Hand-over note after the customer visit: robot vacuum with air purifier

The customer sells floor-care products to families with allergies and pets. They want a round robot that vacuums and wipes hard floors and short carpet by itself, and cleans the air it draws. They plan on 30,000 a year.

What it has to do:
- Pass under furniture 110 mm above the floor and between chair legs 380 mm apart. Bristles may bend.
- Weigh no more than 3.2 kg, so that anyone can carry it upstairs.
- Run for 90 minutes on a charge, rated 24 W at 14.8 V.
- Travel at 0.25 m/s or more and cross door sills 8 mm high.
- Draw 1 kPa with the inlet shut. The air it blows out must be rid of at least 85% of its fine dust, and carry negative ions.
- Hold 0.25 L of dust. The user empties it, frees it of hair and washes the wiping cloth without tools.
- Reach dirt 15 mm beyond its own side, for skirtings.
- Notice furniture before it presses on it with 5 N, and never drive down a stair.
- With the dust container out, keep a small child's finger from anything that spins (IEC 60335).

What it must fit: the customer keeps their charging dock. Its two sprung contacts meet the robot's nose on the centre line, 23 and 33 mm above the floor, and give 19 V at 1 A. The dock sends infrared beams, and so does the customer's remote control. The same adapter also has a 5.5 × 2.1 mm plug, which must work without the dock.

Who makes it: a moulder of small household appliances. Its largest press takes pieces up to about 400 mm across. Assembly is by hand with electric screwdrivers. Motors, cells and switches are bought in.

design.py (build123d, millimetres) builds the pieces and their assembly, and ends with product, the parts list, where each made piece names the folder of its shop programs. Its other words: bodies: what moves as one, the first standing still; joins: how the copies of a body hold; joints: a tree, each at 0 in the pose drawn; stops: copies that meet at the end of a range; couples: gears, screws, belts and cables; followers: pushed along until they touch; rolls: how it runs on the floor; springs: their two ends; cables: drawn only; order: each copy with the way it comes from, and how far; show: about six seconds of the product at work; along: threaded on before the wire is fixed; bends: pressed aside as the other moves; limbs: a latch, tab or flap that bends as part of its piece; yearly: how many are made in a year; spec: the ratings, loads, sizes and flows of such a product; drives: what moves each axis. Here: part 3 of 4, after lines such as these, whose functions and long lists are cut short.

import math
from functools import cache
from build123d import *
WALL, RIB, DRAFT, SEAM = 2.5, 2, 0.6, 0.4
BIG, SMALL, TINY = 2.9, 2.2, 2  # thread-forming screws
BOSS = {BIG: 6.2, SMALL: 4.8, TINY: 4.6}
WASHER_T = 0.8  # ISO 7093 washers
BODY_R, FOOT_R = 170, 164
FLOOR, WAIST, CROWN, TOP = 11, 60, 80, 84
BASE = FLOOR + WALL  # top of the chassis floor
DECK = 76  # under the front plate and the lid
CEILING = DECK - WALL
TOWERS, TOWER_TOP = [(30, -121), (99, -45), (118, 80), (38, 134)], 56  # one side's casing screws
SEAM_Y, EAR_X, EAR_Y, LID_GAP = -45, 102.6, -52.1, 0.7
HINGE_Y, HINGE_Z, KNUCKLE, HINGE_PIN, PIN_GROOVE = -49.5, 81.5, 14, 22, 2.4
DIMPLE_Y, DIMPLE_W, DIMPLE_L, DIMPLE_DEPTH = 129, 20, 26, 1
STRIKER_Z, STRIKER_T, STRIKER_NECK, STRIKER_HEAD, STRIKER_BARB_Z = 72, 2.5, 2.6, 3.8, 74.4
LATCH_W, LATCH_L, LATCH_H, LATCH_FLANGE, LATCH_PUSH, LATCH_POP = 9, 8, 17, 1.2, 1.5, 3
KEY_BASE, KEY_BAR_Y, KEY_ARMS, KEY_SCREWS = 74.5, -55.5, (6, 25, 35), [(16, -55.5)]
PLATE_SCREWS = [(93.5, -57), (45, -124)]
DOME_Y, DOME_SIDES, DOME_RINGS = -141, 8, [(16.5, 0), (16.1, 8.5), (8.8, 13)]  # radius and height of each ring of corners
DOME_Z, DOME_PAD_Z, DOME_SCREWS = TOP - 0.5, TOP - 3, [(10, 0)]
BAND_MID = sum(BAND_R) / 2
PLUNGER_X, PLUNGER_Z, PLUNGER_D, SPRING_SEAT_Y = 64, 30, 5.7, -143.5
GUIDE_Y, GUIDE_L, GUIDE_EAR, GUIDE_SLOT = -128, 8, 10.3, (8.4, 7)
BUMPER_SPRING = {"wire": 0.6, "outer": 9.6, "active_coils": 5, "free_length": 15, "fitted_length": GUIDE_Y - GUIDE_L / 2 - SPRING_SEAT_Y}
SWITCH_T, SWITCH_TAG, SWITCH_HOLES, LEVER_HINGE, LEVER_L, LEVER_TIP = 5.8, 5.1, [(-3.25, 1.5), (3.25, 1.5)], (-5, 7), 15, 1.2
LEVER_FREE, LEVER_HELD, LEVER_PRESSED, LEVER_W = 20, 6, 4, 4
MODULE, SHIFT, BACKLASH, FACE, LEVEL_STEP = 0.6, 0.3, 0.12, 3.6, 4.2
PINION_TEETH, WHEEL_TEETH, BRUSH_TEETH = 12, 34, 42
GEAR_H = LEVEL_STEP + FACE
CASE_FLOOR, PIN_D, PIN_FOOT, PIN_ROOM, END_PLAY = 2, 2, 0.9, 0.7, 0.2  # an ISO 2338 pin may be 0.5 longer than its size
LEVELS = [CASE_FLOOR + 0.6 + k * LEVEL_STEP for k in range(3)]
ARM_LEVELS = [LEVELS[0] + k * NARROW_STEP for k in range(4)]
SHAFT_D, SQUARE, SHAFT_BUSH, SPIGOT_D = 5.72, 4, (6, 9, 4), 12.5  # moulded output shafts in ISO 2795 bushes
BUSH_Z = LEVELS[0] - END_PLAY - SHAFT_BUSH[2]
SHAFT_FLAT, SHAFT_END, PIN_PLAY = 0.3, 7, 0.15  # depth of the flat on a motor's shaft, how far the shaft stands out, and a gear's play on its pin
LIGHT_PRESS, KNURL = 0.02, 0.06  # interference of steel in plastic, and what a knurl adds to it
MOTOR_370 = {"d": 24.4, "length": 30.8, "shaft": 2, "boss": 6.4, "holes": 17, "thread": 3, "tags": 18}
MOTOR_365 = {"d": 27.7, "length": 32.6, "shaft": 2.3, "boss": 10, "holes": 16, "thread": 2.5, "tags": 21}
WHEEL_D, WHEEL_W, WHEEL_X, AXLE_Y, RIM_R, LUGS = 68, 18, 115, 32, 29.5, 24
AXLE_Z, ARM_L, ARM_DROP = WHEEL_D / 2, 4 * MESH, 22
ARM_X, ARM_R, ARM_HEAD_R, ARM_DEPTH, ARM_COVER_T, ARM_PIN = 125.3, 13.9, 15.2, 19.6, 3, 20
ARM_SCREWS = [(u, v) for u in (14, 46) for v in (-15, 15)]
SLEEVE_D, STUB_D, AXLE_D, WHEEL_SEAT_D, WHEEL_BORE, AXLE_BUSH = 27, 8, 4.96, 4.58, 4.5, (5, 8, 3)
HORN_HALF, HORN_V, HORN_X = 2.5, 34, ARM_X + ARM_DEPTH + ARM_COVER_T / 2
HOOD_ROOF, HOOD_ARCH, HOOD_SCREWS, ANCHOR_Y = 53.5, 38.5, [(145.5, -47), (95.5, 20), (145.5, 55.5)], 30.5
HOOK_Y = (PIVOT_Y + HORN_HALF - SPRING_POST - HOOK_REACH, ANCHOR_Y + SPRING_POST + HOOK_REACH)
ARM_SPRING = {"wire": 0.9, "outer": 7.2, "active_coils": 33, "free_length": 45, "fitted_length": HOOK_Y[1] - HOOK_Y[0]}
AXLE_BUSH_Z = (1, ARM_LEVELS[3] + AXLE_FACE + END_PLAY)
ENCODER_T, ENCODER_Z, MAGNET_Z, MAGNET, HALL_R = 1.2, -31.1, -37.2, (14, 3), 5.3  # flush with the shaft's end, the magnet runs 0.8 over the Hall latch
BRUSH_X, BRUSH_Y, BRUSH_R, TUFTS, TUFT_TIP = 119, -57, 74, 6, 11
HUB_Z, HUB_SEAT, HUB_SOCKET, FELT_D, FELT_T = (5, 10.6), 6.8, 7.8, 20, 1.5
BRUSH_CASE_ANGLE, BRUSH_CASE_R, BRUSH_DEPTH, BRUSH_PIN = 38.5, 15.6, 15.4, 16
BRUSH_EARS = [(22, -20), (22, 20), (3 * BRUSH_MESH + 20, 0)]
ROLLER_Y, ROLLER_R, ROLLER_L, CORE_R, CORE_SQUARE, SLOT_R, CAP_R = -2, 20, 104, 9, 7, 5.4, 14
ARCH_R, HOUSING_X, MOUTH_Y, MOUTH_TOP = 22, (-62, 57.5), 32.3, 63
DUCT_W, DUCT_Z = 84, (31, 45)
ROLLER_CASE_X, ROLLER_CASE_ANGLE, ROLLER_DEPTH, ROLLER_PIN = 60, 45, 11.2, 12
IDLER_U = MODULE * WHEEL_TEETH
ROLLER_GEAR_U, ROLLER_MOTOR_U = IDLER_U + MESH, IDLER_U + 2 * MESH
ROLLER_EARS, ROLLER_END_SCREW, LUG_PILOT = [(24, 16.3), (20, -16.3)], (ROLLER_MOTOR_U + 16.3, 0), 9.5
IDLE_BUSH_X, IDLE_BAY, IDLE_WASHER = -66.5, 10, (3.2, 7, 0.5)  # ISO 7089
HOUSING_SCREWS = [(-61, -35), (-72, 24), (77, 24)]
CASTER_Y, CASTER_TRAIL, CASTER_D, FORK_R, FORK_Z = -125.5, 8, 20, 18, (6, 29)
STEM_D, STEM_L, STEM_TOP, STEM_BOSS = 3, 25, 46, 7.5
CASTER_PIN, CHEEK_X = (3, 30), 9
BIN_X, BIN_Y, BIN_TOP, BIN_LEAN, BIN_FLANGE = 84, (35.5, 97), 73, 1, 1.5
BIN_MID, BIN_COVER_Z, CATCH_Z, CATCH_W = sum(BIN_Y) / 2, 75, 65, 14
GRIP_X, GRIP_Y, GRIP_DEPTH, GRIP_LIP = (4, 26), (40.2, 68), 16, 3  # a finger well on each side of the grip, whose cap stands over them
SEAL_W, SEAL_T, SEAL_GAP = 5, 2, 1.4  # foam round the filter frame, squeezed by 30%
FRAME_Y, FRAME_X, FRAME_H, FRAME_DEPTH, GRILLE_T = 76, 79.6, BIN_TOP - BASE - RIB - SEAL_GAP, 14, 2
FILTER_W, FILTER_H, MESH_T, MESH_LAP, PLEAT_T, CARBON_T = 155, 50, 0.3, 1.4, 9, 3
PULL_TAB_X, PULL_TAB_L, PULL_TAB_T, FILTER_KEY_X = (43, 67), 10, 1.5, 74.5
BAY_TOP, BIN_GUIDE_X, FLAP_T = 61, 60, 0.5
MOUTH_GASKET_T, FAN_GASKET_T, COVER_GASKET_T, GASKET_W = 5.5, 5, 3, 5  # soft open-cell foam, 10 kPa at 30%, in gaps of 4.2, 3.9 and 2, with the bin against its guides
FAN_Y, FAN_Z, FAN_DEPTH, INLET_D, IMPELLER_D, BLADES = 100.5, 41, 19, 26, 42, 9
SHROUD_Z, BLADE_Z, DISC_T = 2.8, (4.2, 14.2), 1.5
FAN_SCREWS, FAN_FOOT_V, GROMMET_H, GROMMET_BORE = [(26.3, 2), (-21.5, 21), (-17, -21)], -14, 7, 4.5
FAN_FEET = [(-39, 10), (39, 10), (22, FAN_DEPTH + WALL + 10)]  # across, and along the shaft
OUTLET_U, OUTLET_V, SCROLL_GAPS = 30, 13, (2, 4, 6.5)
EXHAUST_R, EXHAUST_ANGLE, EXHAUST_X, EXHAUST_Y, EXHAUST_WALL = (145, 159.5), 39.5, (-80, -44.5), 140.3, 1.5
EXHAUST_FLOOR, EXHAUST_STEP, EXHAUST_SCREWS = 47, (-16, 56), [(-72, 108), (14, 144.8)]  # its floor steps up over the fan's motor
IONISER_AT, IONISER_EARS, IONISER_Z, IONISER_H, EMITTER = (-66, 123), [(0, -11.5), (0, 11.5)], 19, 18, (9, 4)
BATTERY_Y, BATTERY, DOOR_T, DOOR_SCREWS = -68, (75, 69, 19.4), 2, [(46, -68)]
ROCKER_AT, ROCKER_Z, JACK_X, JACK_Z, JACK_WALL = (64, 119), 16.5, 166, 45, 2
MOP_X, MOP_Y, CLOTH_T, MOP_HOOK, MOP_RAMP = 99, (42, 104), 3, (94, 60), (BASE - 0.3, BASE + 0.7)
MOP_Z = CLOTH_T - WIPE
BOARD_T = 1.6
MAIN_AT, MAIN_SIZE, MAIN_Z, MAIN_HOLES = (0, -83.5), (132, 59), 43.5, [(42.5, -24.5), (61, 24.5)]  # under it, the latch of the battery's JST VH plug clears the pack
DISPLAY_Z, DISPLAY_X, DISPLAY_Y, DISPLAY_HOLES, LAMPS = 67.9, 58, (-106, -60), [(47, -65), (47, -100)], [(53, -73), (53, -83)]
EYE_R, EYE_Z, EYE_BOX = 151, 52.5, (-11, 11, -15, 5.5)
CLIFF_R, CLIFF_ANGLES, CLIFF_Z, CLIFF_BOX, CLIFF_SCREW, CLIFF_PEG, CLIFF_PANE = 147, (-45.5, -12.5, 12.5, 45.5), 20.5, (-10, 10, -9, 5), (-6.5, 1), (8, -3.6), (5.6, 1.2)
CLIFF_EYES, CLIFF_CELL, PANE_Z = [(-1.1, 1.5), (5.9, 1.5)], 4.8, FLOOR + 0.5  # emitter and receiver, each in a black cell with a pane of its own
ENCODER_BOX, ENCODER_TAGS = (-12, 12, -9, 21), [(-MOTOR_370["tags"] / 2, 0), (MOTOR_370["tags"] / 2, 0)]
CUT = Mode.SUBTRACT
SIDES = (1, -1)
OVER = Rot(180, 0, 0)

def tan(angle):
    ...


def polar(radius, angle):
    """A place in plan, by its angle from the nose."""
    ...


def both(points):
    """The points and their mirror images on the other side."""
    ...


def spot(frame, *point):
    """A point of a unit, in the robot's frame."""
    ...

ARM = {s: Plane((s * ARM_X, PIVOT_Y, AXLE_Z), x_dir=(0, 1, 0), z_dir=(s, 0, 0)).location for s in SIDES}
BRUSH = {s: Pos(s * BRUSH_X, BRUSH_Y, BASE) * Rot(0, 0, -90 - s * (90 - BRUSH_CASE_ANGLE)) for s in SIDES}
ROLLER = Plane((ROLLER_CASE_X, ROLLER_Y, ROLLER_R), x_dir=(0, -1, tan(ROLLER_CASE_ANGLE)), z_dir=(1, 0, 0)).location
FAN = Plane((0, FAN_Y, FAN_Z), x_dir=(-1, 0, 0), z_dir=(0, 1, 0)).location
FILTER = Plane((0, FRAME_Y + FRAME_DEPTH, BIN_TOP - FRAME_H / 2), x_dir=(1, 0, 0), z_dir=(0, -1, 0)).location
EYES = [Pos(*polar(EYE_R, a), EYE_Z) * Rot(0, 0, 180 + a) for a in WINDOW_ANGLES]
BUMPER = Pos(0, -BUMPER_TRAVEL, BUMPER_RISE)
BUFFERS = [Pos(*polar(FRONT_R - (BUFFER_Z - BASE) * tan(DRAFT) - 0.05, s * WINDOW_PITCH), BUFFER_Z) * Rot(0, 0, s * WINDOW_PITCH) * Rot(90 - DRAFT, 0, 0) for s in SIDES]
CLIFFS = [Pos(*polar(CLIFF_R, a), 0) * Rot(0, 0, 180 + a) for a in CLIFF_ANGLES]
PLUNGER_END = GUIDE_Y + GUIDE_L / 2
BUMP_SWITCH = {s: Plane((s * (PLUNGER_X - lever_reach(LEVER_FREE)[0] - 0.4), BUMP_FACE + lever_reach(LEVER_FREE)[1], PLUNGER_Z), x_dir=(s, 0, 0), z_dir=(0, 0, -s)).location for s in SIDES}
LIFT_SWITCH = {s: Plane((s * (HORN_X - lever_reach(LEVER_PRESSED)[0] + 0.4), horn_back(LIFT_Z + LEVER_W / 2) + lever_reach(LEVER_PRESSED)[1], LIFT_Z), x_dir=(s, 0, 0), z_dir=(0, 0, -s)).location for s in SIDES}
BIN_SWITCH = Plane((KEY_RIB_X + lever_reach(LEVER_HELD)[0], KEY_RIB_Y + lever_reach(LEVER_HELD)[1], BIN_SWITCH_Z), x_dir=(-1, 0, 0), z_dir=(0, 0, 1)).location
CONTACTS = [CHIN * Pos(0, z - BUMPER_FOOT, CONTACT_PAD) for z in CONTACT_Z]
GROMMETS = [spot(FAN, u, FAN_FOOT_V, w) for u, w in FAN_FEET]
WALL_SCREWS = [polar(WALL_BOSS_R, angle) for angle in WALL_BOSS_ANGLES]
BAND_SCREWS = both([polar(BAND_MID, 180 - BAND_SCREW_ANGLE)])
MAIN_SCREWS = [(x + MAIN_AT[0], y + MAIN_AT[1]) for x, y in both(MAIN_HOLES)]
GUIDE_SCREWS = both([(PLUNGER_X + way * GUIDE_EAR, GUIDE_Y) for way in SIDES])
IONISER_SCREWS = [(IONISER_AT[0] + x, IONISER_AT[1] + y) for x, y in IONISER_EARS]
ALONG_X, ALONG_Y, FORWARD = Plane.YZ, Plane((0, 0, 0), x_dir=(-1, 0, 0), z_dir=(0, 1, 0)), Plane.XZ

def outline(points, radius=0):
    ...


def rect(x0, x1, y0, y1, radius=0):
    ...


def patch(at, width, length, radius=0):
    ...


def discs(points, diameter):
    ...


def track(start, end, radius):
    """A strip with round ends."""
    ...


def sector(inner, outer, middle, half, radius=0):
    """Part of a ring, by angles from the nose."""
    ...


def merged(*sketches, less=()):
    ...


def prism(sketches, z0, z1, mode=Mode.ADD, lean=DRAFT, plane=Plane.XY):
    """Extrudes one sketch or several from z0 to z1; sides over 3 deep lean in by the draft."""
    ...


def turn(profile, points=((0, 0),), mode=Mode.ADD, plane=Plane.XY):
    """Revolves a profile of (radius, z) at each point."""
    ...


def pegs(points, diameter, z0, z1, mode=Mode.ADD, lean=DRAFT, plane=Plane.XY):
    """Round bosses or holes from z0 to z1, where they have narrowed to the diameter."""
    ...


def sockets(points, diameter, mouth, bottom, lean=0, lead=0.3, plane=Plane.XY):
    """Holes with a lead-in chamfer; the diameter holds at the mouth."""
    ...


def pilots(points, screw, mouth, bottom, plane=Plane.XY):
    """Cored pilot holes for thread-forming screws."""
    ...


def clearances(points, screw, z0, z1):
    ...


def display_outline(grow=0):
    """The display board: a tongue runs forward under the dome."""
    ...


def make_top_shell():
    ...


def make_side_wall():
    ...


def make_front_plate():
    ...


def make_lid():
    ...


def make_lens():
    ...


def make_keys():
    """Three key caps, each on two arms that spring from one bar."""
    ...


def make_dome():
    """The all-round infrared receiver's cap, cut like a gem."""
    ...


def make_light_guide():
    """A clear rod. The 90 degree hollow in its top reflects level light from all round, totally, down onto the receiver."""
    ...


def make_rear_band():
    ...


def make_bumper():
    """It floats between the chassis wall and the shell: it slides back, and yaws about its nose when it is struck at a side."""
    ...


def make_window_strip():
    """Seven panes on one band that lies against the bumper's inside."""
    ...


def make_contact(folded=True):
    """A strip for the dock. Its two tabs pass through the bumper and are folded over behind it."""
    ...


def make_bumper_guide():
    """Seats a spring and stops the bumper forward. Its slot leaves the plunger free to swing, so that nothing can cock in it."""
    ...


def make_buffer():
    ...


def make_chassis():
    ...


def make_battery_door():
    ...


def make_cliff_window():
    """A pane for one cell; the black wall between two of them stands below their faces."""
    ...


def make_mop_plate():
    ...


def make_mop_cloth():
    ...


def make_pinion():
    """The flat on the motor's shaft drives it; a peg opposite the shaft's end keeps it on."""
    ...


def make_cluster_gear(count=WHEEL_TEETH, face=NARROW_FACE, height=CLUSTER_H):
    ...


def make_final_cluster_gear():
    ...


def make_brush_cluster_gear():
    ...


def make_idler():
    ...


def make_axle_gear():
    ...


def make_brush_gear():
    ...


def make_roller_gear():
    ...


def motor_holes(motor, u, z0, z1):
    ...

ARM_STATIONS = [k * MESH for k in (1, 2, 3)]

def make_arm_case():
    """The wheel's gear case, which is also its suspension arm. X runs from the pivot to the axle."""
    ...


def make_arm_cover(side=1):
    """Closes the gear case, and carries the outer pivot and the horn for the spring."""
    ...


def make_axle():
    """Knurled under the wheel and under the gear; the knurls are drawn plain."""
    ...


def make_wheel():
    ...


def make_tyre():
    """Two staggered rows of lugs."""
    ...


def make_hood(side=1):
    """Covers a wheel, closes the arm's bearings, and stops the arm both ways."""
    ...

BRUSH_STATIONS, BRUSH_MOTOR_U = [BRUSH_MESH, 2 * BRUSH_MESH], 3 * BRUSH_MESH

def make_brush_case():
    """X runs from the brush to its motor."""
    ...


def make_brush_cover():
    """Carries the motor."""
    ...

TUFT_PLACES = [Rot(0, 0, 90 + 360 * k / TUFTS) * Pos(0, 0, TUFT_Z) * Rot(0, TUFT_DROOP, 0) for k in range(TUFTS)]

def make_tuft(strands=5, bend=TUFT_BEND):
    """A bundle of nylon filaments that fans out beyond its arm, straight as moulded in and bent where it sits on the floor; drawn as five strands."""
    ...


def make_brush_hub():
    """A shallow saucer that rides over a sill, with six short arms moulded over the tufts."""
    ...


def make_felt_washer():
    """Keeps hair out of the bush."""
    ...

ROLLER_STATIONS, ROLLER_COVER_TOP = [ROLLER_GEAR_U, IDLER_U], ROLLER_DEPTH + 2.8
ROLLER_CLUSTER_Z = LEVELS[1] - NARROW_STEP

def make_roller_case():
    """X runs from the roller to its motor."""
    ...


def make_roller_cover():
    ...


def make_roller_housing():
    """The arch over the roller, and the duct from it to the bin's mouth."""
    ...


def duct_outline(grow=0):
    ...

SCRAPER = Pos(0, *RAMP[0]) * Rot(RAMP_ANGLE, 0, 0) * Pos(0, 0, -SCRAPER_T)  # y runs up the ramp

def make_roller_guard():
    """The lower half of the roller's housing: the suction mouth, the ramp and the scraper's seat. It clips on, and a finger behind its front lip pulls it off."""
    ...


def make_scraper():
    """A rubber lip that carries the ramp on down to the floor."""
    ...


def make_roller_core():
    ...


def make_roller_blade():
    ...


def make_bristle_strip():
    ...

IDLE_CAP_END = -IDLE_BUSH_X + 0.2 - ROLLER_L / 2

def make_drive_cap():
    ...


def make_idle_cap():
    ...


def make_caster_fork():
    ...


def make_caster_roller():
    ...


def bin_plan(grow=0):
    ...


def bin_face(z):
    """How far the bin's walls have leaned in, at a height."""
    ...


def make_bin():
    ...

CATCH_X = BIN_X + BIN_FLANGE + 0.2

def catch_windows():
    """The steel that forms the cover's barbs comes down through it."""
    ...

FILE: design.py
def make_bin_cover():
    top, arm, tip = BIN_COVER_Z + RIB, CATCH_X, CATCH_Z - 3.2
    wells = lambda grow: [rect(s * (GRIP_X[0] - grow), s * (GRIP_X[1] + grow), GRIP_Y[0] - grow, GRIP_Y[1] + grow, 1.5 + grow) for s in SIDES]
    with BuildPart() as cover:
        prism(merged(bin_plan(BIN_FLANGE), patch((0, BIN_MID), 2 * arm + 3.4, CATCH_W + 8)), BIN_COVER_Z, top)
        # Deep ribs keep the cover flat on its gasket
        lap = lambda inset: rect(inset - BIN_X, BIN_X - inset, BIN_Y[0] + inset, FRAME_Y + RIB - 0.5 - inset, 7 - inset)
        prism([merged(lap(RIB + 0.3), less=[lap(RIB + 1.8)]), patch((0, BIN_Y[1] - 4.3), FILTER_W - 6, 1.5)], BIN_COVER_Z, BIN_COVER_Z - 10)
        prism([rect(s * (PULL_TAB_X[0] - 2), s * (PULL_TAB_X[1] + 2), FRAME_Y - 4, FRAME_Y) for s in SIDES], BIN_COVER_Z - 10, BIN_TOP + 0.8, CUT)
        # Two finger wells, and between them the seat of the grip
        prism(wells(1.7), BIN_COVER_Z, top - GRIP_DEPTH - 1.8)
        prism(rect(-GRIP_X[0], GRIP_X[0], GRIP_Y[0] - 1, GRIP_Y[1] + 1), BIN_COVER_Z, BIN_COVER_Z - RIB)
        prism(wells(0), top, top - GRIP_DEPTH, CUT)
        prism(rect(-GRIP_X[0] - GRIP_LIP - 0.2, GRIP_X[0] + GRIP_LIP + 0.2, *GRIP_Y), top, BIN_COVER_Z, CUT)
        for side in SIDES:
            prism(rect(side * (arm - 1.15), side * (arm + 1.5), BIN_MID - CATCH_W / 2, BIN_MID + CATCH_W / 2), BIN_COVER_Z, tip)
            lead_in = [(arm + 0.3, tip), (arm - 1.2, CATCH_Z - 0.35), (arm - 1.2, tip)]
            prism(outline([(side * x, z) for x, z in lead_in]), -BIN_Y[1], -BIN_Y[0], CUT, 0, FORWARD)
        add(catch_windows(), mode=CUT)
    return cover.part


def make_bin_grip():
    """A cap between the cover's wells; finger and thumb hook under its lips."""
    with BuildPart() as grip:
        prism(rect(-GRIP_X[0] - GRIP_LIP, GRIP_X[0] + GRIP_LIP, GRIP_Y[0] + 0.15, GRIP_Y[1] - 0.15, 1.5), BIN_COVER_Z, BIN_COVER_Z + RIB)
    return grip.part


def make_cover_gasket():
    with BuildPart() as gasket:
        bar = patch((0, FRAME_Y + FRAME_DEPTH / 2), 2 * BIN_X, 3)  # seals the top of the filter frame
        prism(merged(merged(bin_plan(BIN_FLANGE - 0.1), less=[bin_plan(-RIB)]), bar), 0, COVER_GASKET_T)
    return gasket.part


def make_mouth_gasket():
    with BuildPart() as gasket:
        prism(merged(duct_outline(GASKET_W), less=[duct_outline()]), 0, MOUTH_GASKET_T, lean=0)
    return gasket.part


def make_fan_gasket():
    with BuildPart() as gasket:
        prism(merged(discs([(0, 0)], INLET_D + 6 + 2 * GASKET_W), less=[discs([(0, 0)], INLET_D + 6)]), 0, FAN_GASKET_T, lean=0)
    return gasket.part


def make_seal(length):
    """A foam strip on the filter frame's edge, so that no air passes the filter by."""
    with BuildPart() as seal:
        prism(patch((0, 0), length, SEAL_W), 0, SEAL_T)
    return seal.part


SILL_L, FRAME_FLARE, FLAP_HINGE = 2 * (FRAME_X + SEAL_GAP), FRAME_H * tan(BIN_LEAN), DUCT_Z[1] + 1


def make_flap():
    """A soft leaf that the air lifts, and that keeps the dirt in when the bin is out."""
    with BuildPart() as flap:
        prism(rect(-DUCT_W / 2 - 3, DUCT_W / 2 + 3, DUCT_Z[0] - 2 - FLAP_HINGE, 7, 1), 0, FLAP_T)
    return flap.part


def make_filter_frame():
    """A throw-away cartridge: its grille lies downstream and carries the filters against the suction; the pleats are glued in, and the mesh onto its front."""
    half = FRAME_H / 2
    with BuildPart() as frame:
        prism(outline([(-FRAME_X, -half), (FRAME_X, -half), (FRAME_X + FRAME_FLARE, half), (-FRAME_X - FRAME_FLARE, half)], 1), FRAME_DEPTH, 0)
        prism(patch((0, 0), FILTER_W + 0.3, FILTER_H + 0.3), FRAME_DEPTH, GRILLE_T, CUT)
        with BuildSketch(mode=Mode.PRIVATE) as grille:
            with GridLocations((FILTER_W - 6) / 6, (FILTER_H - 2) / 2, 6, 2):
                RectangleRounded((FILTER_W - 6) / 6 - 3, (FILTER_H - 2) / 2 - 3, 1.5)
        prism(grille.sketch, 0, GRILLE_T, CUT)
        # Two tabs to pull it out by, and two keys behind
        prism([rect(*(s * x for x in PULL_TAB_X), half - PULL_TAB_T, half) for s in SIDES], FRAME_DEPTH, FRAME_DEPTH + PULL_TAB_L)
        prism([rect(s * FILTER_KEY_X - 0.8, s * FILTER_KEY_X + 0.8, 2 - half, half - 12) for s in SIDES], 0, -3)
    return frame.part


def make_filter_sheet(thickness, lap=0):
    with BuildPart() as sheet:
        prism(patch((0, 0), FILTER_W + 2 * lap, FILTER_H + 2 * lap), 0, thickness, lean=0)
    return sheet.part


def make_pleated_filter():
    pleats, paper = 32, 0.9
    crest = [(FILTER_W * (k / (2 * pleats) - 0.5), (PLEAT_T - paper) * (k % 2)) for k in range(2 * pleats + 1)]
    with BuildPart() as pack:
        prism(outline(crest + [(x, z + paper) for x, z in crest[::-1]]), -FILTER_H / 2, FILTER_H / 2, lean=0, plane=FORWARD)
        prism(merged(patch((0, 0), FILTER_W, FILTER_H), less=[patch((0, 0), FILTER_W - 2, FILTER_H - 2)]), 0, PLEAT_T, lean=0)
    return pack.part


# ---- Fan

def scroll(grow=0, past=0):
    """The spiral round the impeller: three arcs from the tongue to the outlet."""
    r0, r1, r2 = (IMPELLER_D / 2 + gap + grow for gap in SCROLL_GAPS)
    floor = OUTLET_V - grow
    tongue, bottom, back, top = (math.sqrt(r0**2 - (floor + 0.5) ** 2), floor), (0, -0.5 - r0), (-r1, 1.5), (2.5, 1.5 + r2)
    with BuildSketch() as sketch:
        with BuildLine():
            ThreePointArc(tongue, (r0, -0.5), bottom)
            RadiusArc(bottom, back, r1)
            RadiusArc(back, top, r2)
            Polyline(top, (OUTLET_U + past, top[1]), (OUTLET_U + past, floor), tongue)
        make_face()
    return sketch.sketch


def fan_foot(u, w, z0):
    """A fork that takes a grommet."""
    prism(patch((u, FAN_FOOT_V), 13, 2.2), z0, w + 6)
    prism(merged(discs([(-u, w)], 6.6), outline([(-u - 3.3, w), (-u + 3.3, w), (-u + 3.5, w + 7), (-u - 3.5, w + 7)])), FAN_FOOT_V - 1.4, FAN_FOOT_V + 1.4, CUT, plane=ALONG_Y)


def make_scroll():
    wing = FAN_FEET[1][0] + 6.5
    with BuildPart() as housing:
        prism(merged(scroll(2.2), rect(-wing, wing, FAN_FOOT_V - 7, FAN_FOOT_V + 7, 2), discs(FAN_SCREWS, BOSS[SMALL] + 0.4)), 0, RIB)
        prism(scroll(2.2), RIB, FAN_DEPTH)
        pegs(FAN_SCREWS, BOSS[SMALL], RIB, FAN_DEPTH)
        prism(scroll(0, 2), FAN_DEPTH, RIB, CUT)
        for u, w in FAN_FEET[:2]:
            fan_foot(u, w, RIB)
        pegs([(0, 0)], INLET_D, 0, RIB, CUT)
        # Three spokes and a ring keep a child's finger out while the bin is away
        spokes = merged(*(track((0, 0), polar(INLET_D / 2 + 1.8, angle), 0.8) for angle in (0, 120, 240)), merged(discs([(0, 0)], 15.6), less=[discs([(0, 0)], 12.6)]))
        prism(spokes, 0.4, -2.5)
        pilots(FAN_SCREWS, SMALL, FAN_DEPTH, RIB)
    return housing.part


def make_fan_cover():
    top, (u, w) = FAN_DEPTH + WALL, FAN_FEET[2]
    with BuildPart() as cover:
        prism(merged(scroll(2.2), discs(FAN_SCREWS, BOSS[SMALL] + 0.4), patch((u, FAN_FOOT_V), 15, 8, 2)), FAN_DEPTH, top)
        prism(merged(scroll(-0.15), less=[scroll(-1.15, 2)]), FAN_DEPTH, FAN_DEPTH - 1)
        fan_foot(u, w, top)
        motor_holes(MOTOR_365, 0, FAN_DEPTH, top)
        clearances(FAN_SCREWS, SMALL, FAN_DEPTH, top)
    return cover.part


def exhaust_plan(inset=0):
    """From the scroll's outlet past the ioniser, and along under the vents."""
    (inner, outer), (left, right), i = EXHAUST_R, EXHAUST_X, inset
    mouth = rect(left + i, -OUTLET_U - 0.5 - i, FAN_Y - 0.1 + i, FAN_Y + FAN_DEPTH + WALL - i)
    ways = merged(rect(left + i, right - i, FAN_Y + 10, BODY_R), rect(left + i, BODY_R, EXHAUST_Y + i, BODY_R), mouth) & discs([(0, 0)], 2 * (outer - i))
    return merged(ways, sector(inner + i, outer - i, 180, EXHAUST_ANGLE - math.degrees(i / BAND_MID)))


def exhaust_mouth():
    with BuildPart() as mouth:
        prism(rect(-OUTLET_U - 4, -OUTLET_U, FAN_Y + RIB, FAN_Y + FAN_DEPTH), CEILING, FAN_Z + OUTLET_V, lean=0.5)
    return mouth.part


def make_exhaust_duct():
    """A tray under the deck, which is its lid: it leads all of the fan's air to the rear band, and shuts the ioniser's brush away from fingers."""
    (step_x, step_z), wall = EXHAUST_STEP, EXHAUST_WALL
    with BuildPart() as room:
        prism(exhaust_plan(wall), CEILING, EXHAUST_FLOOR + wall)
        prism(rect(step_x - wall, BODY_R, 0, BODY_R), EXHAUST_FLOOR, step_z + wall, CUT)
    with BuildPart() as duct:
        prism(exhaust_plan(), CEILING, EXHAUST_FLOOR)
        prism(rect(step_x, BODY_R, 0, BODY_R), EXHAUST_FLOOR, step_z, CUT)
        add([room.part, exhaust_mouth()], mode=CUT)
        pegs([(IONISER_AT[0] + EMITTER[0], IONISER_AT[1] + EMITTER[1])], 5.5, EXHAUST_FLOOR, EXHAUST_FLOOR + wall, CUT)
        for screw, floor in zip(EXHAUST_SCREWS, (EXHAUST_FLOOR, step_z)):
            clearances([screw], SMALL, floor, floor + wall)
    return duct.part


IMPELLER_HUB = (8, BLADE_Z[1] + DISC_T + 0.6)
BLADE_END_R, BLADE_T, BLADE_LEAN = IMPELLER_D / 2 - 0.9, 1.4, 1  # where a blade's middle line ends, its thickness at the disc, and its draft
SHROUD_PLAY, SHROUD_LIP = 0.05, 1.1  # round the blades' tips, and the lip's wall


def make_impeller():
    with BuildPart() as impeller:
        pegs([(0, 0)], IMPELLER_D, BLADE_Z[1], BLADE_Z[1] + DISC_T)
        turn([(0, IMPELLER_HUB[0]), (2.8, IMPELLER_HUB[0]), (3.4, BLADE_Z[1]), (3.4, IMPELLER_HUB[1]), (0, IMPELLER_HUB[1])])
        with BuildSketch(mode=Mode.PRIVATE) as blades:
            with BuildLine():
                camber = RadiusArc(polar(10.5, 0), polar(BLADE_END_R, 52), -16)  # curved back
            with PolarLocations(0, BLADES):
                SlotArc(camber, BLADE_T)
        prism(blades.sketch, BLADE_Z[1], BLADE_Z[0], lean=BLADE_LEAN)
        sockets([(0, 0)], MOTOR_365["shaft"] - LIGHT_PRESS, *IMPELLER_HUB[::-1])
    return impeller.part


def make_shroud():
    """Welded over the blades, whose tips centre it by its lip; its neck runs in the scroll's inlet."""
    eye = INLET_D / 2 - 1.8
    seat = BLADE_END_R + BLADE_T / 2 - (BLADE_Z[1] - BLADE_Z[0]) * tan(BLADE_LEAN) + SHROUD_PLAY
    rim = seat + SHROUD_LIP
    with BuildPart() as shroud:
        turn([(eye, 1), (eye + 1.1, 1), (eye + 1.2, SHROUD_Z), (rim, SHROUD_Z), (rim - 0.05, BLADE_Z[0] + 0.8), (seat + 0.1, BLADE_Z[0] + 0.8), (seat, BLADE_Z[0]), (eye + 0.1, BLADE_Z[0])])
    return shroud.part


# ---- Circuit boards

def board(plan, holes, thickness=BOARD_T):
    with BuildPart() as laminate:
        prism(plan, 0, thickness)
        for points, diameter in holes:
            pegs(points, diameter, 0, thickness, CUT)
    return laminate.part


def make_main_board():
    return board(patch((0, 0), *MAIN_SIZE, 2), [(both(MAIN_HOLES), 3.2)])


def make_display_board():
    return board(display_outline(), [(both(DISPLAY_HOLES), 2.7)])


def make_obstacle_board():
    return board(rect(*EYE_BOX, 1), [([(0, 0)], 2.7)])


def make_cliff_board():
    return board(rect(*CLIFF_BOX, 1), [([CLIFF_SCREW], 2.7), ([CLIFF_PEG], 2)])


def make_encoder_board():
    return board(rect(*ENCODER_BOX, 4), [([(0, 0)], MOTOR_370["boss"] + 0.4), (ENCODER_TAGS, 2.2)], ENCODER_T)


# ---- Bought parts

def make_screw(d, length, pointed=True):
    """A pan-head screw with a cross recess."""
    head, high, tip = (1.9 * d, 0.83 * d, 0.8 * d) if pointed else (1.87 * d, 0.8 * d, 0.12 * d)
    with BuildPart() as screw:
        turn([(0, -length), (d * (0.1 if pointed else 0.38), -length), (d / 2, tip - length), (d / 2, 0), (head / 2, 0), (head / 2, 0.55 * high), (head / 3, high), (0, high)])
        prism(merged(patch((0, 0), 0.9 * d, 0.22 * d), patch((0, 0), 0.22 * d, 0.9 * d)), high, 0.35 * high, CUT)
    return screw.part


def knurl(d, z0, z1):
    """Twelve straight ridges, which bite into a plastic hole."""
    prism(outline([polar((d - LIGHT_PRESS if k % 2 else d + KNURL) / 2, 15 * k) for k in range(24)]), z0, z1, lean=0)


def make_pin(d, length, knurled=None):
    with BuildPart() as pin:
        turn([(0, 0), (0.4 * d, 0), (d / 2, 0.1 * d), (d / 2, length - 0.1 * d), (0.4 * d, length), (0, length)])
        if knurled:
            knurl(d, *knurled)
    return pin.part


def make_caster_stem():
    """A headed pin; its origin is under the head."""
    r = STEM_D / 2
    with BuildPart() as stem:
        turn([(0, -STEM_L), (r - 0.3, -STEM_L), (r, 0.3 - STEM_L), (r, 0), (STEM_D, 0), (STEM_D, 1), (0, 1)])
        knurl(STEM_D, 1 - STEM_L, 7 - STEM_L)
    return stem.part


def make_ring(bore, outside, length):
    """A bush, washer or ring magnet; also the room that a coil spring takes."""
    with BuildPart() as ring:
        turn([(bore / 2, 0), (outside / 2, 0), (outside / 2, length), (bore / 2, length)])
    return ring.part


def make_spring(spring):
    return make_ring(spring["outer"] - 2 * spring["wire"], spring["outer"], spring["fitted_length"])

def motor_threads(motor):
    return [{"male": False, "d": motor["thread"], "pitch": 0.5 if motor["thread"] == 3 else 0.45, "from": [0, way * motor["holes"] / 2, 0], "to": [0, way * motor["holes"] / 2, -4]} for way in SIDES]


def make_motor(motor):
    """A round can motor, its face on z = 0 and its two tags behind."""
    r, back, boss, bore = motor["d"] / 2, -motor["length"], motor["boss"] / 2, motor["shaft"] / 2 + 0.03
    with BuildPart() as can:
        turn([(bore, 1.5), (boss, 1.5), (boss, 0), (r - 0.6, 0), (r, -0.6), (r, back), (boss, back), (boss, back - 2), (bore, back - 2)])
        prism([patch((way * motor["tags"] / 2, 0), 0.5, 2) for way in SIDES], back, back - 3)
        pegs([(0, way * motor["holes"] / 2) for way in SIDES], motor["thread"], 0, -4, CUT, 0)
    return can.part


def make_rotor(motor, nose_end=SHAFT_END, tail_end=None, knurled=0):
    """A motor's shaft, with a flat or a length of knurl."""
    with BuildPart() as rotor:
        pegs([(0, 0)], motor["shaft"], tail_end or -motor["length"] - 1.5, nose_end, lean=0)
        if knurled:
            knurl(motor["shaft"], nose_end - 1 - knurled, nose_end - 1)
        else:
            prism(rect(motor["shaft"] / 2 - SHAFT_FLAT, 2, -2, 2), 2, nose_end, CUT, 0)
    return rotor.part


def make_microswitch():
    with BuildPart() as switch:
        prism(rect(-6.4, 6.4, 0, 6.5), -SWITCH_T / 2, SWITCH_T / 2, lean=0)
        for way in SIDES:
            prism(rect(-6.4, -3.6, 6.5, 8), way * SWITCH_T / 2, way * 2.1)
        prism([patch((x, -1.5), 0.9, 3) for x in (-SWITCH_TAG, 0, SWITCH_TAG)], -0.3, 0.3)
        pegs(SWITCH_HOLES, TINY + 0.05, -SWITCH_T / 2, SWITCH_T / 2, CUT, 0)
    return switch.part


def make_switch_lever():
    with BuildPart() as lever:
        prism(merged(rect(-0.4, LEVER_L, -0.15, 0.15), discs([(LEVER_L, 0)], 2 * LEVER_TIP)), -LEVER_W / 2, LEVER_W / 2, lean=0)
    return lever.part


def make_rocker_switch():
    with BuildPart() as switch:
        prism(patch((0, 0), 21, 15), 0, 2)
        prism(outline([(-8.3, 2), (8.3, 2), (8.3, 5.1), (0, 3.1), (-8.3, 3.1)]), -5, 5, lean=0, plane=FORWARD)
        prism(patch((0, 0), 19, 12.7), 0, -11, lean=0)
        prism(outline([(-10, -RIB - 0.05), (10, -RIB - 0.05), (9.5, -6), (-9.5, -6)]), -2, 2, lean=0, plane=FORWARD)  # spring barbs
        prism([patch((x, 0), 0.8, 4.8) for x in (-3.5, 3.5)], -11, -17.1, lean=0)
    return switch.part


def make_jack():
    with BuildPart() as jack:
        turn([(0, -13), (3.25, -13), (3.25, -8), (4, -8), (4, 0), (5, 0), (5, 2), (2.85, 2), (2.85, -7), (1, -7), (1, 0.5), (0, 0.5)])
    return jack.part


def make_jack_nut():
    with BuildPart() as nut:
        with BuildSketch():
            RegularPolygon(5.5, 6, major_radius=False)
            Circle(4, mode=CUT)
        extrude(amount=2)
    return nut.part


def make_latch():
    """The case of a push-push latch."""
    with BuildPart() as latch:
        prism(patch((0, 0), LATCH_W + 3, LATCH_L + 2), 0, LATCH_FLANGE)
        prism(patch((0, 0), LATCH_W - 0.1, LATCH_L - 0.1), 0, -LATCH_H, lean=0)
        half = LATCH_W / 2
        prism(outline([(-half - 0.5, -WALL - 0.05), (half + 0.5, -WALL - 0.05), (half - 0.1, -7), (0.1 - half, -7)]), -1.5, 1.5, lean=0, plane=FORWARD)  # spring barbs
        prism(patch((0, 0), LATCH_W - 1.8, LATCH_L - 2), LATCH_FLANGE, 4 - LATCH_H, CUT, 0)
    return latch.part


def make_latch_slider():
    """Its sprung slider, whose two jaws close over the lid's striker."""
    seat, barb, half, neck = STRIKER_Z - DECK, STRIKER_BARB_Z - DECK, LATCH_W / 2 - 1, STRIKER_NECK / 2
    jaw = [(half, seat - 7), (half, seat - 5.5), (half - 0.5, seat - 5.5), (half - 0.5, barb + 2), (2.2, barb + 2), (neck + 0.1, barb + 0.6), (neck + 0.1, barb + 0.28), (2.2, barb - 0.12), (2.2, seat - 5.5), (1, seat - 5.5), (1, seat)]
    with BuildPart() as slider:
        prism(outline(jaw + [(-x, z) for x, z in jaw[::-1]]), 1.1 - LATCH_L / 2, LATCH_L / 2 - 1.1, lean=0, plane=FORWARD)
    return slider.part


def make_battery():
    """Four 18650 cells side by side in a sleeve, with their protection board."""
    width, length, height = BATTERY
    with BuildPart() as pack:
        prism(rect(-width / 2, width / 2, 0, height, height / 2 - 0.5), -length / 2, length / 2, lean=0, plane=FORWARD)
    return pack.part


def make_grommet():
    with BuildPart() as grommet:
        half = [(GROMMET_BORE / 2, GROMMET_H / 2), (4.4, GROMMET_H / 2), (5, 2.6), (5, 1), (3.3, 1)]
        turn(half + [(r, -z) for r, z in half[::-1]])
    return grommet.part


def make_ioniser():
    """A potted high-voltage module; its carbon brush stands in the exhaust duct, just short of the vents."""
    with BuildPart() as module:
        prism(patch((0, 0), 26, 15, 1.5), -4, IONISER_H, lean=0)
        prism(track(*IONISER_EARS, 3.2), 0, 1.5)
        turn([(0, IONISER_H), (1.8, IONISER_H), (1.8, 36), (0.8, 36), (2, 43), (0, 43)], [EMITTER])
        clearances(IONISER_EARS, SMALL, 0, 1.5)
    return module.part


# ---- Where the pieces sit

def at(points, z, frame=Location(), facing=Location()):
    """Places at points of a frame, on one level."""
    return [frame * Pos(*point, z) * facing for point in points]


def each(frames, *places):
    """The same places in the right unit, then in the left."""
    return [frames[s] * place for s in SIDES for place in places]


def motor_screws(motor, u, z, facing=Location()):
    return at([(u, way * motor["holes"] / 2) for way in SIDES], z, facing=facing)


def lever(angle):
    return Pos(*LEVER_HINGE) * Rot(0, 0, angle)


def on_bin(y, z, way):
    """On the bin's leaning front (way -1) or rear (way 1) wall, z pointing out of it."""
    return Plane((0, y - way * bin_face(z), z), x_dir=(-way, 0, 0), z_dir=(0, way, -tan(BIN_LEAN))).location


WHEEL = Pos(ARM_L, 0, WHEEL_X - ARM_X)
BRUSH_MOTOR = Pos(BRUSH_MOTOR_U, 0, BRUSH_DEPTH + WALL) * OVER
ROLLER_MOTOR = ROLLER * Pos(ROLLER_MOTOR_U, 0, 0)
FAN_MOTOR = FAN * Pos(0, 0, FAN_DEPTH + WALL) * OVER
ENCODER = {s: ARM[s] * Pos(0, 0, ENCODER_Z) * Rot(0, 0, 90 + 90 * s) * OVER for s in SIDES}
CORE = ROLLER * Pos(0, 0, -ROLLER_CASE_X)
CASTER_AXLE = Pos(0, CASTER_Y + CASTER_TRAIL, CASTER_D / 2) * Rot(0, 90, 0)
JACK = Pos(JACK_X, 0, JACK_Z) * Rot(0, 90, 0)
FLAP = on_bin(BIN_Y[0] + RIB, FLAP_HINGE, -1) * Pos(0, 0, -FLAP_T)
AHEAD, ASTERN = Rot(90, 0, 0), Rot(-90, 0, 0)
SUNK = Pos(0, 0, -FRAME_DEPTH / 2 * tan(DRAFT))  # a seal follows the draft of the frame's edge
PLUNGERS = [Pos(s * PLUNGER_X, 0, PLUNGER_Z) for s in SIDES]

if __name__ == "__main__":
    screw = cache(make_screw)
    pin, ring = cache(make_pin), cache(make_ring)
    pinion, cluster, brush_cluster, motor = make_pinion(), make_cluster_gear(), make_brush_cluster_gear(), make_motor(MOTOR_370)
    washer, shaft_bush, microswitch, switch_lever = ring(3.2, 9, WASHER_T), ring(*SHAFT_BUSH), make_microswitch(), make_switch_lever()

    def put(piece, places):
        return [place * piece for place in places]

    assembly = Compound(children=[
        make_chassis(),  # Chassis-1
        make_top_shell(),  # Top shell-1
        make_side_wall(),  # Side wall-1
        *put(screw(BIG, 9.5), at(WALL_SCREWS, FLOOR, facing=OVER)),  # Wall screw
        *put(screw(BIG, 13), at(both(TOWERS), TOWER_TOP - WALL, facing=OVER)),  # Casing screw
        make_front_plate(),  # Front plate-1
        *put(screw(SMALL, 8), at(both(PLATE_SCREWS), CEILING, facing=OVER)),  # Plate screw
        make_lens(),  # Display lens-1
        make_keys(),  # Keys-1
        *put(screw(SMALL, 6.5), at(both(KEY_SCREWS), KEY_BASE, facing=OVER)),  # Key screw
        Pos(0, DOME_Y, DOME_Z) * make_dome(),  # Dome-1
        Pos(0, DOME_Y) * make_light_guide(),  # Light guide-1
        *put(screw(SMALL, 8), at(both(DOME_SCREWS), DOME_PAD_Z, Pos(0, DOME_Y), OVER)),  # Dome screw
        Pos(0, 0, DISPLAY_Z) * make_display_board(),  # Display board-1
        *put(screw(SMALL, 8), at(both(DISPLAY_HOLES), DISPLAY_Z, facing=OVER)),  # Display screw
        make_rear_band(),  # Rear band-1
        *put(screw(SMALL, 8), at(BAND_SCREWS, CEILING, facing=OVER)),  # Band screw
        Pos(0, DIMPLE_Y, DECK) * make_latch(),  # Lid latch-1
        Pos(0, DIMPLE_Y, DECK) * make_latch_slider(),  # Latch slider-1
        make_lid(),  # Lid-1
        *put(pin(PIN_D, HINGE_PIN, (HINGE_PIN - 6, HINGE_PIN - 1)), [Pos(s * (EAR_X + KNUCKLE), HINGE_Y, HINGE_Z) * Rot(0, -90 * s, 0) for s in SIDES]),  # Hinge pin
        make_bumper(),  # Bumper-1
        BUMPER * make_window_strip(),  # Window strip-1
        *put(make_buffer(), BUFFERS),  # Bumper buffer
        *put(make_contact(), CONTACTS),  # Charging contact
        *put(make_bumper_guide(), [p * Pos(0, GUIDE_Y) for p in PLUNGERS]),  # Bumper guide
        *put(make_spring(BUMPER_SPRING), [p * Pos(0, SPRING_SEAT_Y) * ASTERN for p in PLUNGERS]),  # Bumper spring
        *put(washer, [p * Pos(0, PLUNGER_END) * ASTERN for p in PLUNGERS]),  # Plunger washer
        *put(screw(BIG, 9.5), [p * Pos(0, PLUNGER_END + WASHER_T) * ASTERN for p in PLUNGERS]),  # Plunger screw
        *put(screw(BIG, 9.5), at(GUIDE_SCREWS, PLUNGER_Z + WALL / 2)),  # Guide screw
        *put(microswitch, BUMP_SWITCH.values()),  # Bump switch
        *put(switch_lever, each(BUMP_SWITCH, lever(LEVER_FREE))),  # Bump switch lever
        *put(screw(TINY, 10), [Pos(spot(BUMP_SWITCH[s], *hole, -s * SWITCH_T / 2)) for s in SIDES for hole in SWITCH_HOLES]),  # Bump switch screw
        *put(make_arm_case(), ARM.values()),  # Arm case
        ARM[1] * make_arm_cover(1),  # Right arm cover-1
        ARM[-1] * make_arm_cover(-1),  # Left arm cover-1
        *put(screw(SMALL, 8), each(ARM, *at(ARM_SCREWS, ARM_DEPTH + ARM_COVER_T - 1.8))),  # Arm screw
        *put(motor, ARM.values()),  # Wheel motor
        *put(make_rotor(MOTOR_370, tail_end=MAGNET_Z), ARM.values()),  # Wheel motor rotor
        *put(screw(3, 5, False), each(ARM, *motor_screws(MOTOR_370, 0, CASE_FLOOR))),  # Wheel motor screw
        *put(make_encoder_board(), ENCODER.values()),  # Encoder board
        *put(ring(MOTOR_370["shaft"] - LIGHT_PRESS, *MAGNET), each(ARM, Pos(0, 0, MAGNET_Z))),  # Encoder magnet
        *put(pinion, each(ARM, Pos(0, 0, LEVELS[0] - END_PLAY))),  # Pinion
        *put(cluster, each(ARM, *(Pos(u, 0, z) for u, z in zip(ARM_STATIONS[:2], ARM_LEVELS)))),  # Cluster gear
        *put(make_final_cluster_gear(), each(ARM, Pos(ARM_STATIONS[2], 0, ARM_LEVELS[2]))),  # Final cluster gear
        *put(pin(PIN_D, ARM_PIN), each(ARM, *(Pos(u, 0, PIN_FOOT) for u in ARM_STATIONS))),  # Arm gear pin
        *put(make_axle_gear(), each(ARM, Pos(ARM_L, 0, ARM_LEVELS[3]))),  # Axle gear
        *put(make_axle(), each(ARM, Pos(ARM_L, 0))),  # Axle
        *put(ring(*AXLE_BUSH), each(ARM, *(Pos(ARM_L, 0, z) for z in AXLE_BUSH_Z))),  # Axle bush
        *put(make_wheel(), each(ARM, WHEEL)),  # Wheel
        *put(make_tyre(), each(ARM, WHEEL)),  # Tyre
        make_hood(1),  # Right wheel hood-1
        make_hood(-1),  # Left wheel hood-1
        *put(screw(BIG, 9.5), at(both(HOOD_SCREWS), AXLE_Z + 3)),  # Hood screw
        *put(make_spring(ARM_SPRING), [Pos(s * HORN_X, HOOK_Y[0], AXLE_Z + HORN_V) * ASTERN for s in SIDES]),  # Suspension spring
        *put(microswitch, LIFT_SWITCH.values()),  # Lift switch
        *put(switch_lever, each(LIFT_SWITCH, lever(LEVER_FREE))),  # Lift switch lever
        *put(screw(TINY, 10), [Pos(spot(LIFT_SWITCH[s], *hole, -s * SWITCH_T / 2)) for s in SIDES for hole in SWITCH_HOLES]),  # Lift switch screw
        *put(make_brush_case(), BRUSH.values()),  # Brush case
        *put(make_brush_cover(), BRUSH.values()),  # Brush cover
        *put(screw(BIG, 13), each(BRUSH, *at(BRUSH_EARS, BRUSH_DEPTH + WALL))),  # Brush case screw
        *put(motor, each(BRUSH, BRUSH_MOTOR)),  # Brush motor
        *put(make_rotor(MOTOR_370), each(BRUSH, BRUSH_MOTOR)),  # Brush motor rotor
        *put(screw(3, 6, False), each(BRUSH, *motor_screws(MOTOR_370, BRUSH_MOTOR_U, BRUSH_DEPTH, OVER))),  # Brush motor screw
        *put(pinion, each(BRUSH, Pos(BRUSH_MOTOR_U, 0, LEVELS[2] + FACE + 0.4) * OVER)),  # Pinion
        *put(brush_cluster, each(BRUSH, *(Pos(u, 0, z + GEAR_H) * OVER for u, z in list(zip(BRUSH_STATIONS, LEVELS))[::-1]))),  # Brush cluster gear
        *put(pin(PIN_D, BRUSH_PIN), each(BRUSH, *(Pos(u, 0, PIN_FOOT) for u in BRUSH_STATIONS))),  # Brush gear pin
        *put(make_brush_gear(), BRUSH.values()),  # Brush gear
        *put(shaft_bush, each(BRUSH, Pos(0, 0, BUSH_Z))),  # Brush bush
        *put(make_felt_washer(), at(both([(BRUSH_X, BRUSH_Y)]), HUB_Z[1] - 0.1)),  # Felt washer
        *put(make_brush_hub(), each(BRUSH, Pos(0, 0, -BASE))),  # Brush hub
        *put(make_tuft(), each(BRUSH, *(Pos(0, 0, -BASE) * place for place in TUFT_PLACES))),  # Bristle tuft
        *put(screw(SMALL, 8), each(BRUSH, Pos(0, 0, HUB_SEAT - BASE) * OVER)),  # Brush screw
        make_roller_housing(),  # Roller housing-1
        *put(screw(BIG, 9.5), at(HOUSING_SCREWS, ROLLER_R + WALL)),  # Housing screw
        ROLLER * make_roller_case(),  # Roller case-1
        ROLLER * make_roller_cover(),  # Roller cover-1
        *put(screw(BIG, 22), at(ROLLER_EARS, ROLLER_COVER_TOP, ROLLER)),  # Roller case screw
        *put(screw(BIG, 9.5), at([ROLLER_END_SCREW], ROLLER_COVER_TOP, ROLLER)),  # Roller cover screw
        ROLLER_MOTOR * motor,  # Roller motor-1
        ROLLER_MOTOR * make_rotor(MOTOR_370),  # Roller motor rotor-1
        *put(screw(3, 5, False), [ROLLER * place for place in motor_screws(MOTOR_370, ROLLER_MOTOR_U, CASE_FLOOR)]),  # Roller motor screw
        ROLLER_MOTOR * Pos(0, 0, LEVELS[0] - END_PLAY) * pinion,  # Pinion
        ROLLER * Pos(ROLLER_GEAR_U, 0, ROLLER_CLUSTER_Z) * cluster,  # Cluster gear
        ROLLER * Pos(IDLER_U, 0, LEVELS[1]) * make_idler(),  # Idler-1
        *put(pin(PIN_D, ROLLER_PIN), at([(u, 0) for u in ROLLER_STATIONS], PIN_FOOT, ROLLER)),  # Roller gear pin
        ROLLER * make_roller_gear(),  # Roller gear-1
        *put(shaft_bush, [ROLLER * Pos(0, 0, BUSH_Z), CORE * Pos(0, 0, IDLE_BUSH_X)]),  # Roller bush
        CORE * make_roller_core(),  # Roller core-1
        *put(make_roller_blade(), [CORE * Rot(0, 0, a) for a in (0, 180)]),  # Roller blade
        *put(make_bristle_strip(), [CORE * Rot(0, 0, a) for a in (90, 270)]),  # Bristle strip
        CORE * Pos(0, 0, ROLLER_L / 2) * make_drive_cap(),  # Drive cap-1
        CORE * Pos(0, 0, -ROLLER_L / 2) * OVER * make_idle_cap(),  # Idle cap-1
        CORE * Pos(0, 0, -ROLLER_L / 2 - IDLE_CAP_END) * OVER * ring(*IDLE_WASHER),  # Idle washer-1
        CORE * Pos(0, 0, -ROLLER_L / 2 - IDLE_CAP_END - IDLE_WASHER[2]) * OVER * screw(BIG, 9.5),  # Idle screw-1
        make_roller_guard(),  # Roller guard-1
        SCRAPER * make_scraper(),  # Scraper-1
        Pos(0, CASTER_Y) * make_caster_fork(),  # Caster fork-1
        CASTER_AXLE * make_caster_roller(),  # Caster roller-1
        CASTER_AXLE * Pos(0, 0, -CASTER_PIN[1] / 2) * pin(*CASTER_PIN, (CASTER_PIN[1] / 2 + CHEEK_X, CASTER_PIN[1] - 0.5)),  # Caster pin-1
        Pos(0, CASTER_Y, STEM_TOP) * make_caster_stem(),  # Caster stem-1
        make_bin(),  # Dust bin-1
        make_bin_cover(),  # Bin cover-1
        make_bin_grip(),  # Bin grip-1
        BIN_SWITCH * microswitch,  # Bin switch-1
        BIN_SWITCH * lever(LEVER_HELD) * switch_lever,  # Bin switch lever-1
        *put(screw(TINY, 10), at(SWITCH_HOLES, SWITCH_T / 2, BIN_SWITCH)),  # Bin switch screw
        Pos(0, 0, (BIN_TOP + BIN_COVER_Z - COVER_GASKET_T) / 2) * make_cover_gasket(),  # Cover gasket-1
        FLAP * make_flap(),  # Inlet flap-1
        FILTER * make_filter_frame(),  # Filter frame-1
        *put(make_seal(FRAME_H), [FILTER * Pos(s * (FRAME_X + FRAME_FLARE / 2), 0, FRAME_DEPTH / 2) * Rot(0, 0, -s * (90 + BIN_LEAN)) * ASTERN * SUNK for s in SIDES]),  # Side seal
        FILTER * Pos(0, -FRAME_H / 2, FRAME_DEPTH / 2) * AHEAD * SUNK * make_seal(SILL_L),  # Sill seal-1
        FILTER * Pos(0, 0, GRILLE_T) * make_filter_sheet(CARBON_T),  # Carbon filter-1
        FILTER * Pos(0, 0, GRILLE_T + CARBON_T) * make_pleated_filter(),  # HEPA filter-1
        FILTER * Pos(0, 0, FRAME_DEPTH) * make_filter_sheet(MESH_T, MESH_LAP),  # Filter mesh-1
        Pos(0, MOUTH_Y, ROLLER_R) * Rot(DRAFT, 0, 0) * Pos(0, 0, -ROLLER_R) * ALONG_Y.location * make_mouth_gasket(),  # Mouth gasket-1
        FAN * OVER * make_fan_gasket(),  # Fan gasket-1
        FAN * make_scroll(),  # Fan scroll-1
        FAN * make_fan_cover(),  # Fan cover-1
        *put(screw(SMALL, 8), at(FAN_SCREWS, FAN_DEPTH + WALL, FAN)),  # Fan cover screw
        FAN_MOTOR * make_motor(MOTOR_365),  # Fan motor-1
        FAN_MOTOR * make_rotor(MOTOR_365, FAN_DEPTH + WALL - IMPELLER_HUB[0], knurled=6),  # Fan motor rotor-1
        *put(screw(2.5, 5, False), [FAN * place for place in motor_screws(MOTOR_365, 0, FAN_DEPTH, OVER)]),  # Fan motor screw
        FAN * make_impeller(),  # Impeller-1
        FAN * make_shroud(),  # Impeller shroud-1
        *put(make_grommet(), [Pos(g) for g in GROMMETS]),  # Fan grommet
        *put(ring(3.1, GROMMET_BORE, GROMMET_H), [Pos(g) * Pos(0, 0, -GROMMET_H / 2) for g in GROMMETS]),  # Fan sleeve
        *put(washer, [Pos(g) * Pos(0, 0, GROMMET_H / 2) for g in GROMMETS]),  # Fan washer
        *put(screw(BIG, 16), [Pos(g) * Pos(0, 0, GROMMET_H / 2 + WASHER_T) for g in GROMMETS]),  # Fan screw
        make_exhaust_duct(),  # Exhaust duct-1
        *put(screw(SMALL, 8), [Pos(*point, z) * OVER for point, z in zip(EXHAUST_SCREWS, (EXHAUST_FLOOR, EXHAUST_STEP[1]))]),  # Duct screw
        Pos(*IONISER_AT, IONISER_Z) * make_ioniser(),  # Ioniser-1
        *put(screw(SMALL, 6.5), at(IONISER_SCREWS, IONISER_Z + 1.5)),  # Ioniser screw
        Pos(0, BATTERY_Y, FLOOR + DOOR_T) * make_battery(),  # Battery pack-1
        make_battery_door(),  # Battery door-1
        *put(screw(BIG, 8), at(both(DOOR_SCREWS), FLOOR, facing=OVER)),  # Door screw
        Pos(*ROCKER_AT, ROCKER_Z) * OVER * make_rocker_switch(),  # Main switch-1
        JACK * make_jack(),  # Charging jack-1
        JACK * Pos(0, 0, -2 - JACK_WALL) * make_jack_nut(),  # Jack nut-1
        Pos(*MAIN_AT, MAIN_Z) * make_main_board(),  # Main board-1
        *put(screw(BIG, 9.5), at(MAIN_SCREWS, MAIN_Z + BOARD_T)),  # Board screw
        *put(make_obstacle_board(), EYES),  # Obstacle board
        *put(screw(SMALL, 8), [eye * Pos(0, 0, BOARD_T) for eye in EYES]),  # Obstacle screw
        *put(make_cliff_board(), [cliff * Pos(0, 0, CLIFF_Z) for cliff in CLIFFS]),  # Cliff board
        *put(screw(SMALL, 8), [cliff * Pos(*CLIFF_SCREW, CLIFF_Z + BOARD_T) for cliff in CLIFFS]),  # Cliff screw
        *put(make_cliff_window(), [cliff * Pos(*eye) for cliff in CLIFFS for eye in CLIFF_EYES]),  # Cliff window
        make_mop_plate(),  # Mop plate-1
        Pos(0, 0, MOP_Z - CLOTH_T) * make_mop_cloth(),  # Mop cloth-1
    ])


# ---- The product

def named(piece, *numbers):
    return [f"{piece}-{n}" for n in numbers]


def share(piece, side, count):
    """The copies of a piece that belong to one side, where each side has so many."""
    first = 1 if side > 0 else count + 1
    return named(piece, *range(first, first + count))


def made(folder, material, finish, **more):
    return {"folder": folder, "material": material, "finish": finish, **more}


def bought(name, material, finish, grams, **more):
    return {"bought": name, "material": material, "finish": finish, "grams": grams, **more}


def hinge(name, on, point, axis, **more):
    return {"name": name, "type": "hinge", "on": on, "moves": name, "at": point, "axis": axis, **more}


def step(copies, way=(0, 0, 1), travel=60, **more):
    return {"put": [copies] if isinstance(copies, str) else copies, "from": way, "travel": travel, **more}


def group(name, *steps):
    return {"group": name, "steps": list(steps)}


WHITE, BLACK, NATURAL, SMOKED = "#f4f3ec plastic", "#1b1917 plastic", "#ecebe2 plastic", "#4a4337 plastic"
POM, STEEL = "acetal (POM)", "mild steel S235"
UP, DOWN, RIGHT, LEFT, REAR, FRONT = (0, 0, 1), (0, 0, -1), (1, 0, 0), (-1, 0, 0), (0, 1, 0), (0, -1, 0)
WORD = {1: "right", -1: "left"}
STAGE, BRUSH_STAGE = WHEEL_TEETH / PINION_TEETH, BRUSH_TEETH / PINION_TEETH
MOTORS = {
    "Wheel": ("DC motor 370, 12 V 3 W, 5400 rpm at 3 mN m, stall 16 mN m, with tail shaft", MOTOR_370, 51),
    "Brush": ("DC motor 370, 12 V 2 W, 6400 rpm at 1.8 mN m, stall 10 mN m", MOTOR_370, 51),
    "Roller": ("DC motor 370, 14.4 V 8 W, 8800 rpm at 6 mN m, stall 36 mN m", MOTOR_370, 55),
    "Fan": ("DC motor 365, 14.4 V 12 W, 15000 rpm at 5.5 mN m, stall 40 mN m, knurled shaft", MOTOR_365, 66),
}
MICROSWITCH, LATCH = "long-travel lever microswitch 12.8 x 6.5 x 5.8, trips at 1.5 mm of 4, 30 V 0.1 A", "snap-in push-push latch 9 x 8"
LID_PUSHED = -round(math.degrees(LATCH_PUSH / (DIMPLE_Y - HINGE_Y)), 2)
TAPPING = {
    "2.9x8": ["Door"], "2.9x9.5": ["Wall", "Plunger", "Guide", "Hood", "Housing", "Roller cover", "Idle", "Board"],
    "2.9x13": ["Casing", "Brush case"], "2.9x16": ["Fan"], "2.9x22": ["Roller case"], "2.2x6.5": ["Key", "Ioniser"],
    "2.2x8": ["Plate", "Dome", "Display", "Band", "Arm", "Brush", "Fan cover", "Duct", "Obstacle", "Cliff"], "2x10": ["Lift switch", "Bump switch", "Bin switch"],
}
MACHINE = {"Wheel motor": "M3x5", "Brush motor": "M3x6", "Roller motor": "M3x5", "Fan motor": "M2.5x5"}  # they have a locking patch

pieces = {
    "Chassis": made("chassis", "PC-ABS", BLACK),
    "Top shell": made("top_shell", "PC-ABS", WHITE),
    "Side wall": made("side_wall", "PC-ABS", WHITE),
    "Front plate": made("front_plate", "PC-ABS", WHITE),
    "Lid": made("lid", "PC-ABS", WHITE),
    "Display lens": made("display_lens", "acrylic", "#0a0a0a plastic"),
    "Keys": made("keys", "ABS", WHITE),
    "Dome": made("dome", "PC", "#38363a plastic"),
    "Light guide": made("light_guide", "acrylic", "clear"),
    "Rear band": made("rear_band", "ABS", BLACK),
    "Bumper": made("bumper", "PC-ABS", "#211c14 plastic"),
    "Window strip": made("window_strip", "PC", SMOKED),
    "Charging contact": made("charging_contact", "brass C260", "nickel", set=True),
    "Bumper guide": made("bumper_guide", POM, NATURAL),
    "Bumper buffer": made("bumper_buffer", "rubber EPDM", "black rubber"),
    "Bumper spring": made("bumper_spring", "stainless steel 304", "stainless steel"),
    "Arm case": made("arm_case", "ABS", BLACK),
    "Right arm cover": made("right_arm_cover", "ABS", BLACK),
    "Left arm cover": made("left_arm_cover", "ABS", BLACK),
    "Pinion": made("pinion", "PA6", NATURAL),
    "Cluster gear": made("cluster_gear", POM, NATURAL),
    "Final cluster gear": made("final_cluster_gear", POM, NATURAL),
    "Axle gear": made("axle_gear", "PA6", NATURAL),
    "Axle": made("axle", "cold-heading steel C10C", "nickel"),
    "Wheel": made("wheel", "ABS", "dark grey plastic"),
    "Tyre": made("tyre", "TPE", "black rubber"),
    "Right wheel hood": made("right_wheel_hood", "ABS", BLACK),
    "Left wheel hood": made("left_wheel_hood", "ABS", BLACK),
    "Suspension spring": made("suspension_spring", "stainless steel 304", "stainless steel"),
    "Brush case": made("brush_case", "ABS", BLACK),
    "Brush cover": made("brush_cover", "PA6 V0", BLACK),
    "Brush cluster gear": made("brush_cluster_gear", "PA6", NATURAL),
    "Brush gear": made("brush_gear", POM, NATURAL),
    "Felt washer": made("felt_washer", "felt", "grey felt"),
    "Brush hub": made("brush_hub", "PP", BLACK),
    "Roller housing": made("roller_housing", "ABS", BLACK),
    "Roller case": made("roller_case", "ABS", BLACK),
    "Roller cover": made("roller_cover", "PA6", BLACK),
    "Idler": made("idler", "PA6", NATURAL),
    "Roller gear": made("roller_gear", POM, NATURAL),
    "Roller core": made("roller_core", "ABS", "dark grey plastic"),
    "Roller blade": made("roller_blade", "rubber EPDM", "grey rubber"),
    "Drive cap": made("drive_cap", POM, NATURAL),
    "Idle cap": made("idle_cap", POM, NATURAL),
    "Roller guard": made("roller_guard", "ABS", "dark grey plastic"),
    "Scraper": made("scraper", "rubber EPDM", "grey rubber"),
    "Caster fork": made("caster_fork", POM, BLACK),
    "Caster roller": made("caster_roller", "PA6", NATURAL),
    "Dust bin": made("dust_bin", "PC", "clear"),
    "Bin cover": made("bin_cover", "ABS", "grey plastic"),
    "Bin grip": made("bin_grip", "ABS", "grey plastic"),
    "Cover gasket": made("cover_gasket", "foam", "black foam"),
    "Mouth gasket": made("mouth_gasket", "foam", "black foam"),

    "Fan gasket": made("fan_gasket", "foam", "black foam"),
    "Inlet flap": made("inlet_flap", "rubber NR", "grey rubber"),
    "Filter frame": made("filter_frame", "ABS", "grey plastic"),
    "Side seal": made("side_seal", "foam", "black foam"),
    "Sill seal": made("sill_seal", "foam", "black foam"),
    "Fan scroll": made("fan_scroll", "ABS", BLACK),
    "Fan cover": made("fan_cover", "ABS", BLACK),
